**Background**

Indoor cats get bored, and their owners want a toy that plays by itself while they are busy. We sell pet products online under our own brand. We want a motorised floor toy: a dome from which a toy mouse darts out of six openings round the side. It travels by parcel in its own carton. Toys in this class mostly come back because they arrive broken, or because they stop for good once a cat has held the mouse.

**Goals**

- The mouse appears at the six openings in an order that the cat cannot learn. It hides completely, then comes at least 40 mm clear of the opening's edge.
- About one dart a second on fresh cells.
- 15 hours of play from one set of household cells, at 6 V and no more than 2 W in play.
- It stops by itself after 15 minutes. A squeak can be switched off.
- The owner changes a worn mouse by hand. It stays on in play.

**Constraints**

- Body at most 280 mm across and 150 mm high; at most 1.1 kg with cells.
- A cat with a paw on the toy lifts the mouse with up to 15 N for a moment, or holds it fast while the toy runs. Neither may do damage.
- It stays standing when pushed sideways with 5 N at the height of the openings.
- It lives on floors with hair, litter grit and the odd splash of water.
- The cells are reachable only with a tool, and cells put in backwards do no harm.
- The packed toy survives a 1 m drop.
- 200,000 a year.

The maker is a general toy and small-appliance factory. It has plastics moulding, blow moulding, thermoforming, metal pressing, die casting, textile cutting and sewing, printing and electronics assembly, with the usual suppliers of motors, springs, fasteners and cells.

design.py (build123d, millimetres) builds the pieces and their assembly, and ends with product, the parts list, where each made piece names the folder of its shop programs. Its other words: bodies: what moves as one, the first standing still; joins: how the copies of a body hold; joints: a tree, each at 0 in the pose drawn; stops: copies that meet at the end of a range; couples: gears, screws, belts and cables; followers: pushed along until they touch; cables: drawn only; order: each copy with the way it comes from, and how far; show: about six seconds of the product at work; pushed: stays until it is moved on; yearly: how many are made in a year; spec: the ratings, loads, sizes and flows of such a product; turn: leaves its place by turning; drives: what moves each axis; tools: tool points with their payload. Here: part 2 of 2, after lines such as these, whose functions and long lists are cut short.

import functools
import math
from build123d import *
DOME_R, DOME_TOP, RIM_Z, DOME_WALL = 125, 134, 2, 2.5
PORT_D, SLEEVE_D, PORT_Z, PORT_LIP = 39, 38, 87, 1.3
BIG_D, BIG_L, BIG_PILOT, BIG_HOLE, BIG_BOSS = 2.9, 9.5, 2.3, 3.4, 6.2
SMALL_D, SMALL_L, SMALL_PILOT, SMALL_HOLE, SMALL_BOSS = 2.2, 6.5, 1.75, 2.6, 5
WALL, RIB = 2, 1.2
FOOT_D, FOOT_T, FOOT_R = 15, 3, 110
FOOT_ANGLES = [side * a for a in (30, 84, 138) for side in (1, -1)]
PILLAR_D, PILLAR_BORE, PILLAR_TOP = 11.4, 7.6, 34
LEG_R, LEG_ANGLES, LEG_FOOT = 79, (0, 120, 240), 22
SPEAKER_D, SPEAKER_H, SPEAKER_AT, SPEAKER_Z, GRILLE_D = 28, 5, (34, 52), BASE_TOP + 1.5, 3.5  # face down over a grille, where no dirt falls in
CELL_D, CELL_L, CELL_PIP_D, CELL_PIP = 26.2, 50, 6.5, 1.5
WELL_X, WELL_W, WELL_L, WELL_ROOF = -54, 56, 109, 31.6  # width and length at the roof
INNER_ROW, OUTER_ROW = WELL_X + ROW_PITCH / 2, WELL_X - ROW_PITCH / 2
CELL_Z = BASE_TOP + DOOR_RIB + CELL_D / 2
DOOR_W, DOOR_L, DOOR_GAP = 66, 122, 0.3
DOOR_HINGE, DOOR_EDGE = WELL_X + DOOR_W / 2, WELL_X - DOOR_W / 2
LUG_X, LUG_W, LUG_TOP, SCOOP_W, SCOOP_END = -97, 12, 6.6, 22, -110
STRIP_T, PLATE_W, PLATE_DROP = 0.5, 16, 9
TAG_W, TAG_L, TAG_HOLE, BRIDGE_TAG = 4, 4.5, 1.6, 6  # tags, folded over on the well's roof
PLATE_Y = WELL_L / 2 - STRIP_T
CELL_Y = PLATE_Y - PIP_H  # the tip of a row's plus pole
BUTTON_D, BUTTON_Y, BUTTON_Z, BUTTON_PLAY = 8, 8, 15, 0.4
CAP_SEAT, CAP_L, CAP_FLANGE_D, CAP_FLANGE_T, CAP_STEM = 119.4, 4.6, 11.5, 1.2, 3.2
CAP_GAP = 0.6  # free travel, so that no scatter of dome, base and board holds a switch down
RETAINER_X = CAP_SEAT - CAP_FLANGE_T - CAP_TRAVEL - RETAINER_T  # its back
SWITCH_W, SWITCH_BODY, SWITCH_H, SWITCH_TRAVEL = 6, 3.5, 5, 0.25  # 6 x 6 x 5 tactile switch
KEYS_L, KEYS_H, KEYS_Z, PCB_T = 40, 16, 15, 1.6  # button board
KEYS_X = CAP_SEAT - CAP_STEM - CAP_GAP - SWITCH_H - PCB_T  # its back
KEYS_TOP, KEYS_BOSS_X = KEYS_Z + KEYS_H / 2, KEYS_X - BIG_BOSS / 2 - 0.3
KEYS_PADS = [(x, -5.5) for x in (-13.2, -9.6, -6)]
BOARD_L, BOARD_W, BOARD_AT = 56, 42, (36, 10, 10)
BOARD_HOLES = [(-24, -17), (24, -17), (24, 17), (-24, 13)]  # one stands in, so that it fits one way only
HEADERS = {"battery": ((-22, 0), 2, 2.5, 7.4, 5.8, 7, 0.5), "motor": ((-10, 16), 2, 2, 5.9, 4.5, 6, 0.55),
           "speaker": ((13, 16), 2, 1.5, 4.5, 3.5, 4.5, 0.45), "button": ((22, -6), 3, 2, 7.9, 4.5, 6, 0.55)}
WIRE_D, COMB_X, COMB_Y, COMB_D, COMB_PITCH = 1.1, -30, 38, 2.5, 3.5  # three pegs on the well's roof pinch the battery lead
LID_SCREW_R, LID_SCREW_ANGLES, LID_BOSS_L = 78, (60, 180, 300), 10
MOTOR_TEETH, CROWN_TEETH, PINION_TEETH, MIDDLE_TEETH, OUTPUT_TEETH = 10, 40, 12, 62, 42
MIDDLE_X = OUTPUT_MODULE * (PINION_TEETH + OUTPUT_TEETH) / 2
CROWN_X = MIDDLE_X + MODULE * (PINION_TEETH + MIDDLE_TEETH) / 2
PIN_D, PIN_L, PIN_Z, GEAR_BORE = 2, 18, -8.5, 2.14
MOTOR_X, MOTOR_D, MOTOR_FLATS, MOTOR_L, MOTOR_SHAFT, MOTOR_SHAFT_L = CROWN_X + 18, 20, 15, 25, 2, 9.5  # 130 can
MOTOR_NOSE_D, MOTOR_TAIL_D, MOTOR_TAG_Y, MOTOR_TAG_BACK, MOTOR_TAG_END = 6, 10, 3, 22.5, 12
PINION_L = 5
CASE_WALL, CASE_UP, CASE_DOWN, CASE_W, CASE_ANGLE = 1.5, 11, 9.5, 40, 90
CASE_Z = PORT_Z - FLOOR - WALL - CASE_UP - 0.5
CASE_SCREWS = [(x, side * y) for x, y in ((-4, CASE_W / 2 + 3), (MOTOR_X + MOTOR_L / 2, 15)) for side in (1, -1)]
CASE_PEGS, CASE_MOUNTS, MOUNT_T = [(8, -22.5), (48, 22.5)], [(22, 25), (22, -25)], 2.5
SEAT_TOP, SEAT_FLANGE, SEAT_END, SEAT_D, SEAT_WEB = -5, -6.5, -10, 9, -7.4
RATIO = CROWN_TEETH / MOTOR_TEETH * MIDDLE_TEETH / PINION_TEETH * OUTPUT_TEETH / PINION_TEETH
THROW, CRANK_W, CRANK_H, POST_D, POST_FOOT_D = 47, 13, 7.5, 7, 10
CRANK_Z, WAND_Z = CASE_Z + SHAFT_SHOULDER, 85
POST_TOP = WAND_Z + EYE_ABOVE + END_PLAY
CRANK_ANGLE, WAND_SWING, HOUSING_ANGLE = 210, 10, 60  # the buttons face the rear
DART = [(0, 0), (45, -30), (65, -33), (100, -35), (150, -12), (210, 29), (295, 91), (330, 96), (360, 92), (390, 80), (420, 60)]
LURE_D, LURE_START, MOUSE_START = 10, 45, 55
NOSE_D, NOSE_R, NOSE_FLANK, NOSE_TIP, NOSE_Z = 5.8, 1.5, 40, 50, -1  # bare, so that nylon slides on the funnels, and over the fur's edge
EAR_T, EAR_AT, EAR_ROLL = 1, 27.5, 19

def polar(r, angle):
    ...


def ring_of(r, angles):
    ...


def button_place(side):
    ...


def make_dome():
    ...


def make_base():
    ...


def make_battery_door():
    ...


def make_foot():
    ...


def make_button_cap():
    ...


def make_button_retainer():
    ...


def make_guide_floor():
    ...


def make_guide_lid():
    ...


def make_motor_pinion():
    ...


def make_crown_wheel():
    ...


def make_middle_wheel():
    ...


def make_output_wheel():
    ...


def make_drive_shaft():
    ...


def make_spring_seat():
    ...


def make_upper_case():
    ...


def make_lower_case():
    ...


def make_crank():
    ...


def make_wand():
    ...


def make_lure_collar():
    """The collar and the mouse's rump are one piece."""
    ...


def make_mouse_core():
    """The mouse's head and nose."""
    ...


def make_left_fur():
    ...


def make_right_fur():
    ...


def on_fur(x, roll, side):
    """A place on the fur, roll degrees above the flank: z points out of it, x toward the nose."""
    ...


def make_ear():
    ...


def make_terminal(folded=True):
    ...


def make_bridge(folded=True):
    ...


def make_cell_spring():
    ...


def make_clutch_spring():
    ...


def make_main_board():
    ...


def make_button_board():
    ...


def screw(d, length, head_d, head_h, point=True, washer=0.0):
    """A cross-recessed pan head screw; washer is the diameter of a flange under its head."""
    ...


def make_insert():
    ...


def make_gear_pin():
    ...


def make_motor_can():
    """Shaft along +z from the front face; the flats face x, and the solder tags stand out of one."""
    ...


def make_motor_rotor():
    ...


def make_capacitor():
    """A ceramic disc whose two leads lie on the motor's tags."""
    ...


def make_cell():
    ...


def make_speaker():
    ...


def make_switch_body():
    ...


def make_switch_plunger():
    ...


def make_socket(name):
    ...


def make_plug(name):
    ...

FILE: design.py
# ---------------------------------------------------------------- places

DOWN = Rot(180, 0, 0)
HOUSING = Rot(0, 0, HOUSING_ANGLE)
GUIDE = HOUSING * Pos(0, 0, PORT_Z)
CASE = HOUSING * Pos(0, 0, CASE_Z) * Rot(0, 0, CASE_ANGLE)
SHAFT = Pos(0, 0, CASE_Z) * Rot(0, 0, CRANK_ANGLE)
MOTOR = CASE * Pos(MOTOR_X, 0, 0) * Rot(0, -90, 0)
CRANK = Pos(0, 0, CRANK_Z) * Rot(0, 0, CRANK_ANGLE)
WAND = Pos(*polar(THROW, CRANK_ANGLE), WAND_Z) * Rot(0, 0, CRANK_ANGLE + WAND_SWING)
RUMP = WAND * Pos(MOUSE_START, 0, 0)
BOARD = HOUSING * Pos(*BOARD_AT)
SPEAKER = HOUSING * Pos(*SPEAKER_AT, SPEAKER_Z) * DOWN
KEYS = HOUSING * Location(Plane((KEYS_X, 0, KEYS_Z), x_dir=(0, 1, 0), z_dir=(1, 0, 0)))
SWITCHES = [KEYS * Pos(side * BUTTON_Y, BUTTON_Z - KEYS_Z, PCB_T) for side in (-1, 1)]
SOCKETS = {name: BOARD * Pos(*header[0], PCB_T) for name, header in HEADERS.items()}


def along_row(x, y, way):
    """On a row of cells, with z along +y (way 1) or -y, and y upward."""
    return HOUSING * Location(Plane((x, y, CELL_Z), x_dir=(-way, 0, 0), z_dir=(0, way, 0)))


if __name__ == "__main__":
    big, small, washer_head = screw(BIG_D, BIG_L, 5.5, 2.4), screw(SMALL_D, SMALL_L, 4.2, 1.8), screw(BIG_D, BIG_L, 5.5, 2.4, washer=9)
    foot, cap, cell, terminal, cell_spring = make_foot(), make_button_cap(), make_cell(), make_terminal(), make_cell_spring()
    pin, felt, switch, plunger = make_gear_pin(), make_ear(), make_switch_body(), make_switch_plunger()
    rows = ((INNER_ROW, 1), (OUTER_ROW, -1))
    assembly = Compound(children=[
        HOUSING * make_base(),  # Base-1
        HOUSING * make_dome(),  # Dome-1
        *[HOUSING * Pos(x, y, PILLAR_TOP - WALL) * DOWN * big for x, y in ring_of(FOOT_R, FOOT_ANGLES)],  # Dome screw
        *[HOUSING * Pos(x, y, 0) * foot for x, y in ring_of(FOOT_R, FOOT_ANGLES)],  # Foot
        HOUSING * make_battery_door(),  # Battery door-1
        HOUSING * Pos(LUG_X, 0, LUG_TOP) * DOWN * make_insert(),  # Door insert-1
        HOUSING * Pos(LUG_X, 0, LUG_TOP - WALL) * DOWN * screw(3, 6, 5.6, 2.4, point=False),  # Door screw-1
        *[along_row(x, PLATE_Y, -1) * terminal for x, _ in rows],  # Terminal
        along_row(WELL_X, -PLATE_Y, 1) * make_bridge(),  # Bridge-1
        *[along_row(x, -way * PLATE_Y, way) * cell_spring for x, way in rows],  # Cell spring
        *[along_row(x, way * (CELL_Y - k * CELL_L), way) * cell for x, way in rows for k in (2, 1)],  # Cell
        BOARD * make_main_board(),  # Main board-1
        *[BOARD * Pos(x, y, PCB_T) * small for x, y in BOARD_HOLES],  # Board screw
        SOCKETS["battery"] * make_socket("battery"),  # Battery socket-1
        SOCKETS["battery"] * make_plug("battery"),  # Battery plug-1
        SOCKETS["motor"] * make_socket("motor"),  # Motor socket-1
        SOCKETS["motor"] * make_plug("motor"),  # Motor plug-1
        SOCKETS["speaker"] * make_socket("speaker"),  # Speaker socket-1
        SOCKETS["speaker"] * make_plug("speaker"),  # Speaker plug-1
        SOCKETS["button"] * make_socket("button"),  # Button socket-1
        SOCKETS["button"] * make_plug("button"),  # Button plug-1
        SPEAKER * make_speaker(),  # Speaker-1
        KEYS * make_button_board(),  # Button board-1
        HOUSING * Pos(KEYS_BOSS_X, 0, KEYS_TOP + 0.2) * washer_head,  # Keeper screw-1
        *[place * switch for place in SWITCHES],  # Switch body
        *[place * plunger for place in SWITCHES],  # Switch plunger
        *[HOUSING * button_place(side) * Pos(0, 0, CAP_SEAT) * cap for side in (-1, 1)],  # Button cap
        KEYS * Pos(0, BUTTON_Z - KEYS_Z, RETAINER_X - KEYS_X) * make_button_retainer(),  # Button retainer-1
        GUIDE * make_guide_floor(),  # Guide floor-1
        GUIDE * make_guide_lid(),  # Guide lid-1
        *[HOUSING * Pos(x, y, LEG_FOOT + WALL) * big for x, y in ring_of(LEG_R, LEG_ANGLES)],  # Leg screw
        *[HOUSING * Pos(x, y, PORT_Z + WALL) * big for x, y in ring_of(LID_SCREW_R, LID_SCREW_ANGLES)],  # Lid screw
        CASE * make_upper_case(),  # Upper case-1
        CASE * make_lower_case(),  # Lower case-1
        *[CASE * Pos(x, y, -CASE_WALL) * DOWN * small for x, y in CASE_SCREWS],  # Case screw
        *[CASE * Pos(x, y, 0) * DOWN * big for x, y in CASE_MOUNTS],  # Mounting screw
        MOTOR * make_motor_can(),  # Motor can-1
        MOTOR * make_motor_rotor(),  # Motor rotor-1
        MOTOR * Pos(-MOTOR_TAG_END, 0, 0.2 - MOTOR_TAG_BACK) * make_capacitor(),  # Motor capacitor-1
        MOTOR * Pos(0, 0, MOTOR_SHAFT_L + 0.5 - PINION_L) * make_motor_pinion(),  # Motor pinion-1
        *[CASE * Pos(x, 0, PIN_Z) * pin for x in (MIDDLE_X, CROWN_X)],  # Gear pin
        CASE * Pos(CROWN_X, 0, 0) * make_crown_wheel(),  # Crown wheel-1
        CASE * Pos(MIDDLE_X, 0, 0) * make_middle_wheel(),  # Middle wheel-1
        SHAFT * make_output_wheel(),  # Output wheel-1
        SHAFT * make_drive_shaft(),  # Drive shaft-1
        SHAFT * Pos(0, 0, SEAT_TOP) * make_clutch_spring(),  # Clutch spring-1
        SHAFT * make_spring_seat(),  # Spring seat-1
        SHAFT * Pos(0, 0, SEAT_WEB) * DOWN * big,  # Seat screw-1
        CRANK * make_crank(),  # Crank-1
        CRANK * Pos(0, 0, CRANK_H) * big,  # Crank screw-1
        Pos(*polar(THROW, CRANK_ANGLE), POST_TOP) * washer_head,  # Hinge screw-1
        WAND * make_wand(),  # Wand-1
        RUMP * make_lure_collar(),  # Lure collar-1
        RUMP * make_mouse_core(),  # Mouse core-1
        RUMP * make_left_fur(),  # Left fur-1
        RUMP * make_right_fur(),  # Right fur-1
        *[RUMP * on_fur(EAR_AT, EAR_ROLL, side) * Pos(0, 0, 0.1) * Rot(90 + 90 * side, 0, 0) * felt for side in (1, -1)],  # Ear
    ])


def made(name, material, finish, **more):
    return {name: {"folder": name.lower().replace(" ", "_"), "material": material, "finish": finish, **more}}


def copies(name, count):
    return [f"{name}-{k + 1}" for k in range(count)]


def at(place, x=0, y=0, z=0):
    return [round(v, 3) for v in (place * Pos(x, y, z)).position]


def way(place, x=0, y=0, z=1):
    return [round(b - a, 3) for a, b in zip(at(place), at(place, x, y, z))]


def put(names, direction, travel):
    return {"put": names if isinstance(names, list) else [names], "from": direction, "travel": travel}


def lead(colour, *points):
    """One wire of 26 AWG on the frame, through points, each with its place and direction."""
    return {"d": WIRE_D, "finish": f"{colour} plastic", "through": [["frame", at(place, *point), way(place, *direction)] for place, point, direction in points]}


def pole(name, k):
    """Where a wire enters a plug from above."""
    _, poles, pitch, _, _, height, _ = HEADERS[name]
    return SOCKETS[name], ((k - (poles - 1) / 2) * pitch, 0, height + 2), BELOW


def dart(count, sense):
    """After count darts forward the crank turns on (1) or back (-1): the mouse withdraws, swings past a divider and is steered out of the next port."""
    crank, port = (count * angle for angle in DART[-1])
    return [{"move": {"crank": crank + sense * turn, "wand": port - crank + sense * (wand - turn) - WAND_SWING}, "seconds": round((turn - before) / SHOW_SPEED, 3), "steady": True}
            for (before, _), (turn, wand) in zip(DART, DART[1:])]


SHOW_SPEED = 420  # degrees a second
HOOK_ANGLE = CRANK_ANGLE + 26
ABOVE, BELOW = [0, 0, 1], [0, 0, -1]
GLOSS, GREEN, WHITE, FUR = "#06a84f plastic", "#169a4c plastic", "white plastic", "#8f7c5f fabric"
MOTOR_NAME, SWITCH_NAME = "130 brushed DC motor 6 V 8000 rpm, 0.8 mN m, knurled shaft", "tactile switch 6 x 6 x 5, 3.5 N"
BIG_SCREW, SMALL_SCREW = {"bought": "TAPPING 2.9x9.5"}, {"bought": "TAPPING 2.2x6.5"}
WASHER_HEAD = {"bought": "washer-head thread-forming screw 2.9 x 9.5", "material": "steel", "finish": "zinc steel", "grams": 0.9,
               "threads": [{"male": True, "d": BIG_D, "pitch": -1.1, "from": [0, 0, 0], "to": [0, 0, -BIG_L]}]}
PLUG_NAMES = {"Battery": "XH 2-pole, 3 A", "Motor": "PH 2-pole, 2 A", "Speaker": "ZH 2-pole, 1 A", "Button": "PH 3-pole, 2 A"}
TAG_Z, OUTWARD, ROWWISE = WELL_ROOF + WALL + STRIP_T + WIRE_D / 2, way(HOUSING, 1, 0, 0), way(HOUSING, 0, 1, 0)
INWARD = way(HOUSING, -1, 0, 0)
MOUSE_COPIES = ["Lure collar-1", "Mouse core-1", "Left fur-1", "Right fur-1", *copies("Ear", 2)]

product = {
    "name": "Pop-up cat toy dome",
    "yearly": 200000,
    "pieces": {
        **made("Dome", "ABS", GLOSS), **made("Base", "ABS", GREEN), **made("Battery door", "ABS", GREEN),
        **made("Button cap", "ABS", GLOSS), **made("Button retainer", "ABS", WHITE), **made("Foot", "rubber EPDM", "#2b2b2b rubber"),
        **made("Guide floor", "ABS", GLOSS), **made("Guide lid", "ABS", GLOSS),
        **made("Upper case", "PA6", "#e8b820 plastic"), **made("Lower case", "PA6", "#e8b820 plastic"),
        **made("Motor pinion", "acetal (POM)", WHITE), **made("Crown wheel", "PA6", "#ece6d2 plastic"),
        **made("Middle wheel", "acetal (POM)", WHITE), **made("Output wheel", "PA6", "#ece6d2 plastic"),
        **made("Drive shaft", "acetal (POM)", WHITE), **made("Spring seat", "acetal (POM)", WHITE),
        **made("Clutch spring", "spring steel", "steel"),
        **made("Crank", "acetal (POM)", GREEN), **made("Wand", "PA6-GF30", WHITE),
        **made("Lure collar", "PA6", WHITE), **made("Mouse core", "PA6", "#4a3a30 plastic"),
        # Two panels of short plush, with printed eyes and sewn-on ears, are stretched over the shell, glued all over, and sewn together along spine and belly
        **made("Left fur", "fabric", FUR), **made("Right fur", "fabric", FUR),
        **made("Ear", "felt", "#9a3d20 felt"),
        **made("Terminal", "steel DC01", "nickel", set=True), **made("Bridge", "steel DC01", "nickel", set=True), **made("Cell spring", "spring steel", "nickel"),
        **made("Main board", "FR4", "#1b5e34 plastic"), **made("Button board", "FR4", "#1b5e34 plastic"),
        "Motor can": {"bought": MOTOR_NAME, "material": "steel", "finish": "zinc steel", "grams": 12},
        "Motor rotor": {"bought": MOTOR_NAME, "material": "steel", "finish": "steel", "grams": 5},
        "Motor capacitor": {"bought": "ceramic disc capacitor 100 nF 50 V", "finish": "#c8782a plastic", "grams": 0.2},
        "Cell": {"bought": "alkaline C cell LR14, 1.5 V 7.8 Ah", "material": "steel", "finish": "#20201e paint", "grams": 67},
        "Speaker": {"bought": "film speaker 28 mm, 32 ohm 0.5 W", "finish": "black plastic", "grams": 5},
        "Switch body": {"bought": SWITCH_NAME, "finish": "black plastic", "grams": 0.25},
        "Switch plunger": {"bought": SWITCH_NAME, "finish": "black plastic", "grams": 0.04},
        **{f"{name} {half}": {"bought": f"JST {kind} {half}", "material": "PA6", "finish": WHITE, "grams": 0.3} for name, kind in PLUG_NAMES.items() for half in ("socket", "plug")},
        "Gear pin": {"bought": "ISO2338 2x18"}, "Door insert": {"bought": "INSERT M3x4"}, "Door screw": {"bought": "ISO7045 M3x6"},
        **{f"{name} screw": BIG_SCREW for name in ("Dome", "Leg", "Lid", "Mounting", "Seat", "Crank")},
        **{f"{name} screw": SMALL_SCREW for name in ("Board", "Case")},
        "Hinge screw": WASHER_HEAD, "Keeper screw": WASHER_HEAD,
    },
    "bodies": {
        "frame": ["Base-1"],
        # The output wheel turns with the shaft only until its detents click over
        "crank": ["Crank-1", "Drive shaft-1", "Output wheel-1", "Clutch spring-1", "Spring seat-1", "Seat screw-1", "Crank screw-1", "Hinge screw-1"],
        "wand": ["Wand-1", *MOUSE_COPIES],
        "middle wheel": ["Middle wheel-1"], "crown wheel": ["Crown wheel-1"], "rotor": ["Motor rotor-1", "Motor pinion-1"],
        "power button": ["Button cap-1"], "sound button": ["Button cap-2"],
        "power switch": ["Switch plunger-1"], "sound switch": ["Switch plunger-2"],
    },
    "joins": [
        *[[foot, "Base-1", "glue"] for foot in copies("Foot", 6)],
        *[[name, "Base-1", "stake"] for name in ("Terminal-1", "Terminal-2", "Bridge-1")],
        ["Door insert-1", "Base-1", "press"],
        ["Cell spring-1", "Bridge-1", "solder"], ["Cell spring-2", "Terminal-2", "solder"], ["Speaker-1", "Base-1", "glue"], ["Button retainer-1", "Dome-1", "glue"],
        *[[f"{name} socket-1", "Main board-1", "solder"] for name in PLUG_NAMES],
        *[[f"{name} plug-1", f"{name} socket-1", "press"] for name in PLUG_NAMES],  # held by their contacts and ramps, and unplugged by hand
        *[[body, "Button board-1", "solder"] for body in copies("Switch body", 2)],
        *[[pin, "Lower case-1", "press"] for pin in copies("Gear pin", 2)],  # a push fit that may be just loose: the case's halves hold it
        ["Motor pinion-1", "Motor rotor-1", "press"], ["Motor capacitor-1", "Motor can-1", "solder"],
        ["Lure collar-1", "Wand-1", "snap"], ["Mouse core-1", "Lure collar-1", "weld"], ["Left fur-1", "Right fur-1", "sew"],
        *[[fur, other, "glue"] for fur in ("Left fur-1", "Right fur-1") for other in ("Mouse core-1", "Lure collar-1")],
        ["Ear-1", "Left fur-1", "sew"], ["Ear-2", "Right fur-1", "sew"],  # a glued ear could be chewed off
    ],
    "joints": [
        {"name": "crank", "type": "hinge", "on": "frame", "moves": "crank", "at": at(SHAFT, z=CASE_UP), "axis": ABOVE},
        {"name": "wand", "type": "hinge", "on": "crank", "moves": "wand", "at": at(WAND), "axis": ABOVE},
        {"name": "middle wheel", "type": "hinge", "on": "frame", "moves": "middle wheel", "at": at(CASE, MIDDLE_X), "axis": ABOVE},
        {"name": "crown wheel", "type": "hinge", "on": "frame", "moves": "crown wheel", "at": at(CASE, CROWN_X), "axis": ABOVE},
        {"name": "rotor", "type": "hinge", "on": "frame", "moves": "rotor", "at": at(MOTOR), "axis": way(MOTOR)},
        *[{"name": f"{name} {part}", "type": "slide", "on": "frame", "moves": f"{name} {part}", "at": at(place, z=SWITCH_H + offset), "axis": INWARD, "range": [0, gap + SWITCH_TRAVEL]}
          for name, place in zip(("power", "sound"), SWITCHES) for part, offset, gap in (("button", 4, CAP_GAP), ("switch", -1.5, 0))],
    ],
    "couples": [
        {"follows": "middle wheel", "drive": "crank", "ratio": -OUTPUT_TEETH / PINION_TEETH, "between": ["Middle wheel-1", "Output wheel-1"]},
        {"follows": "crown wheel", "drive": "middle wheel", "ratio": -MIDDLE_TEETH / PINION_TEETH, "between": ["Crown wheel-1", "Middle wheel-1"]},
        {"follows": "rotor", "drive": "crown wheel", "ratio": -CROWN_TEETH / MOTOR_TEETH, "between": ["Motor pinion-1", "Crown wheel-1"]},
    ],
    "followers": [
        {"joint": "wand", "between": ["Mouse core-1", "Guide floor-1"], "pushed": True},
        *[{"joint": f"{name} switch", "between": [f"Switch plunger-{k}", f"Button cap-{k}"], "toward": -1} for k, name in enumerate(("power", "sound"), 1)],
    ],
    "stops": [{"joint": f"{name} button", "at": 0, "between": [f"Button cap-{k}", "Dome-1"]} for k, name in enumerate(("power", "sound"), 1)],
    # 72 to 1 at 70% gives 0.04 N m from the motor's 0.8 mN m; the greased clutch slips at 0.075 N m (0.05 to 0.11 as its friction goes),
    # and the motor would stall at 0.14 N m on new cells, 0.11 N m at 4.8 V
    "drives": [{"joint": "crank", "by": ["Motor can-1", "Motor rotor-1"], "rated": round(0.0008 * RATIO * 0.7, 2), "peak": 0.075, "speed": 540}],
    "tools": [{"on": "Mouse core-1", "at": at(RUMP, NOSE_TIP, 0, NOSE_Z), "payload_kg": 0.005}],
    # 6 V rail: four C cells, Bridge, Terminal-1 (plus) and Terminal-2 (minus), battery lead, 1.1 A resettable fuse, a MOSFET against reversed cells;
    # 0.2 A running, 0.3 A while the clutch slips, 0.9 A at most.
    # 3.3 V rail: regulator on the main board, 10 mA, for the controller, which times the runs and the 15 minutes, and stays asleep when the cells give less than 4 V.
    # Motor: bridge of four 4 A MOSFETs with a shunt, by the motor lead; it coasts to rest, and the clutch slips before it stalls. Speaker: transistor, by the speaker lead.
    # No sensor reads the crank: while it turns, the mouse darts from port to port by itself, so that runs, pauses and reversals are only timed.
    # Power and sound switches: two inputs and ground, by the button lead. Power turns the bridge off and puts the controller to sleep.
    "cables": [
        *[lead(colour, (HOUSING, (x, PLATE_Y - TAG_L + 1, TAG_Z), (0.3, -1, 0.1)),
               *[(HOUSING, (COMB_X + dx, COMB_Y + (0.5 - k) * COMB_PITCH, TAG_Z + 1), (1, 0, 0)) for dx in (-3 - 20 * k, 3)], (HOUSING, (4 + k, 17 - 5 * k, 33), (1, -0.4, -0.3)), pole("battery", k))
          for k, (colour, x) in enumerate((("red", INNER_ROW), ("black", OUTER_ROW)))],
        *[lead(colour, (MOTOR, (0.5 - MOTOR_TAG_END, side * (MOTOR_TAG_Y + 0.5), -MOTOR_TAG_BACK - 0.7), (-1, 0, -0.5)),
               (HOUSING, (12 + 2 * k, 76 + 3 * k, 28 - 2 * k), (0.8, -1, 0)), (HOUSING, (24 + 2 * k, 42, 30), (0.1, -1, 0)), pole("motor", k))
          for k, (colour, side) in enumerate((("orange", -1), ("blue", 1)))],
        *[lead(colour, (SPEAKER, (2 + 4 * k, 9, -3), BELOW), (HOUSING, (42.5 + 2.5 * k, 35, 27), (0.6, -1, 0.2)), pole("speaker", k))
          for k, colour in enumerate(("white", "grey"))],
        *[lead(colour, (KEYS, (x, y, 0), BELOW), (HOUSING, (84, x - 5, 20), (-1, 0, 0.5)), (HOUSING, (65 + k, x + 8, 32 - 2 * k), (-0.7, 0.7, 0)), pole("button", k))
          for k, (colour, (x, y)) in enumerate(zip(("yellow", "black", "green"), KEYS_PADS))],
    ],
    "order": [
        {"put": ["Base-1"]},
        put("Door insert-1", BELOW, 12),
        {"group": "bridge", "steps": [{"put": ["Bridge-1"]}, put("Cell spring-1", ROWWISE, 10)]},
        {"group": "minus terminal", "steps": [{"put": ["Terminal-2"]}, put("Cell spring-2", way(HOUSING, 0, -1, 0), 10)]},
        put("@bridge", BELOW, 35), put("@minus terminal", BELOW, 42), put("Terminal-1", BELOW, 42),
        {"group": "main board", "steps": [{"put": ["Main board-1"]}, put([f"{name} socket-1" for name in PLUG_NAMES], ABOVE, 10)]},
        put("@main board", ABOVE, 40), put(copies("Board screw", 4), ABOVE, 30),
        {"group": "button board", "steps": [{"put": ["Button board-1"]}, *[put([f"Switch body-{k}", f"Switch plunger-{k}"], OUTWARD, 10) for k in (1, 2)]]},
        put("@button board", ABOVE, 35), put("Keeper screw-1", ABOVE, 20),
        put("Speaker-1", ABOVE, 15), put([f"{name} plug-1" for name in ("Battery", "Speaker", "Button")], ABOVE, 25),
        {"group": "motor", "steps": [{"put": ["Motor can-1", "Motor rotor-1"]}, put("Motor pinion-1", way(MOTOR), 8), put("Motor capacitor-1", BELOW, 8)]},
        {"group": "clutch", "steps": [{"put": ["Drive shaft-1"]}, *[put(name, BELOW, 20) for name in ("Output wheel-1", "Clutch spring-1", "Spring seat-1", "Seat screw-1")]]},
        {"group": "gearbox", "steps": [{"put": ["Lower case-1"]}, put(copies("Gear pin", 2), ABOVE, 15), put("Crown wheel-1", ABOVE, 20), put("Middle wheel-1", ABOVE, 20),
                                       put("@clutch", ABOVE, 25), put("@motor", ABOVE, 32), put("Upper case-1", ABOVE, 25), put(copies("Case screw", 4), BELOW, 18)]},
        {"group": "guide", "steps": [{"put": ["Guide floor-1"]}, put("@gearbox", BELOW, 55), put(copies("Mounting screw", 2), BELOW, 45), put("Crank-1", ABOVE, 25), put("Crank screw-1", ABOVE, 30),
                                     put("Wand-1", ABOVE, 28), put("Hinge screw-1", ABOVE, 15), put("Guide lid-1", ABOVE, 22), put(copies("Lid screw", 3), ABOVE, 35)]},
        put("@guide", ABOVE, 25), put(copies("Leg screw", 3), ABOVE, 100),
        {"put": ["Motor plug-1"], "path": [[0, 0, 10], at(HOUSING, *polar(110, 60), 10)]},
        {"group": "dome", "steps": [{"put": ["Dome-1"]}, put(copies("Button cap", 2), INWARD, 12), put("Button retainer-1", BELOW, 22)]},
        # With the crank turned in, the dome goes straight down; with the wand out, it is tilted to hook a port over it
        {"put": ["@dome"], "turn": {"at": [*polar(196, HOOK_ANGLE), 12], "axis": [*polar(1, HOOK_ANGLE + 90), 0], "angle": 7}, "path": [[-0.9, -6.4, 1.5], [-6.2, -1.8, 6], [0, 0, 110]]},
        put(copies("Dome screw", 6), BELOW, 45), put(copies("Foot", 6), BELOW, 5),  # the feet peel off for service
        *[put(cell, BELOW, 32) for cell in copies("Cell", 4)],
        {**put("Battery door-1", way(HOUSING, -0.9, 0, -0.45), 25), "turn": {"at": at(HOUSING, DOOR_HINGE - DOOR_GAP, 0, RIM_Z), "axis": ROWWISE, "angle": -15}},
        put("Door screw-1", BELOW, 12),
        {"group": "left panel", "steps": [{"put": ["Left fur-1"]}, put("Ear-1", way(WAND, 0, 1, 0.4), 10)]},
        {"group": "right panel", "steps": [{"put": ["Right fur-1"]}, put("Ear-2", way(WAND, 0, -1, 0.4), 10)]},
        {"group": "mouse", "steps": [{"put": ["Mouse core-1"]}, put("Lure collar-1", way(WAND, -1, 0, 0), 15),
                                     put("@left panel", way(WAND, 0, 1, 0), 20), put("@right panel", way(WAND, 0, -1, 0), 20)]},
        put("@mouse", way(WAND, 1, 0, 0), 45),  # the owner changes it in the same way, at a port
    ],
    "show": [{"move": {"power button": CAP_GAP + SWITCH_TRAVEL, "sound button": CAP_GAP + SWITCH_TRAVEL}, "seconds": 0.2},
             {"move": {"power button": 0, "sound button": 0}, "seconds": 0.3},
             *dart(0, 1), *dart(1, 1), {**dart(1, 1)[-1], "seconds": 0.5}, *dart(2, -1), *dart(1, -1), *dart(0, -1)],
    # The mass is an estimate: about 630 g of toy and 270 g of cells
    "spec": {"size": [None, None, DOME_TOP], "grams": 900, "volts": 6, "watts": 2, "run_hours": 15,
             "loads": [{"on": "Mouse core-1", "newtons": 15, "way": ABOVE, "at": at(RUMP, NOSE_TIP, 0, NOSE_Z)}]},  # a cat lifts the mouse by its nose, with a paw on the dome
}
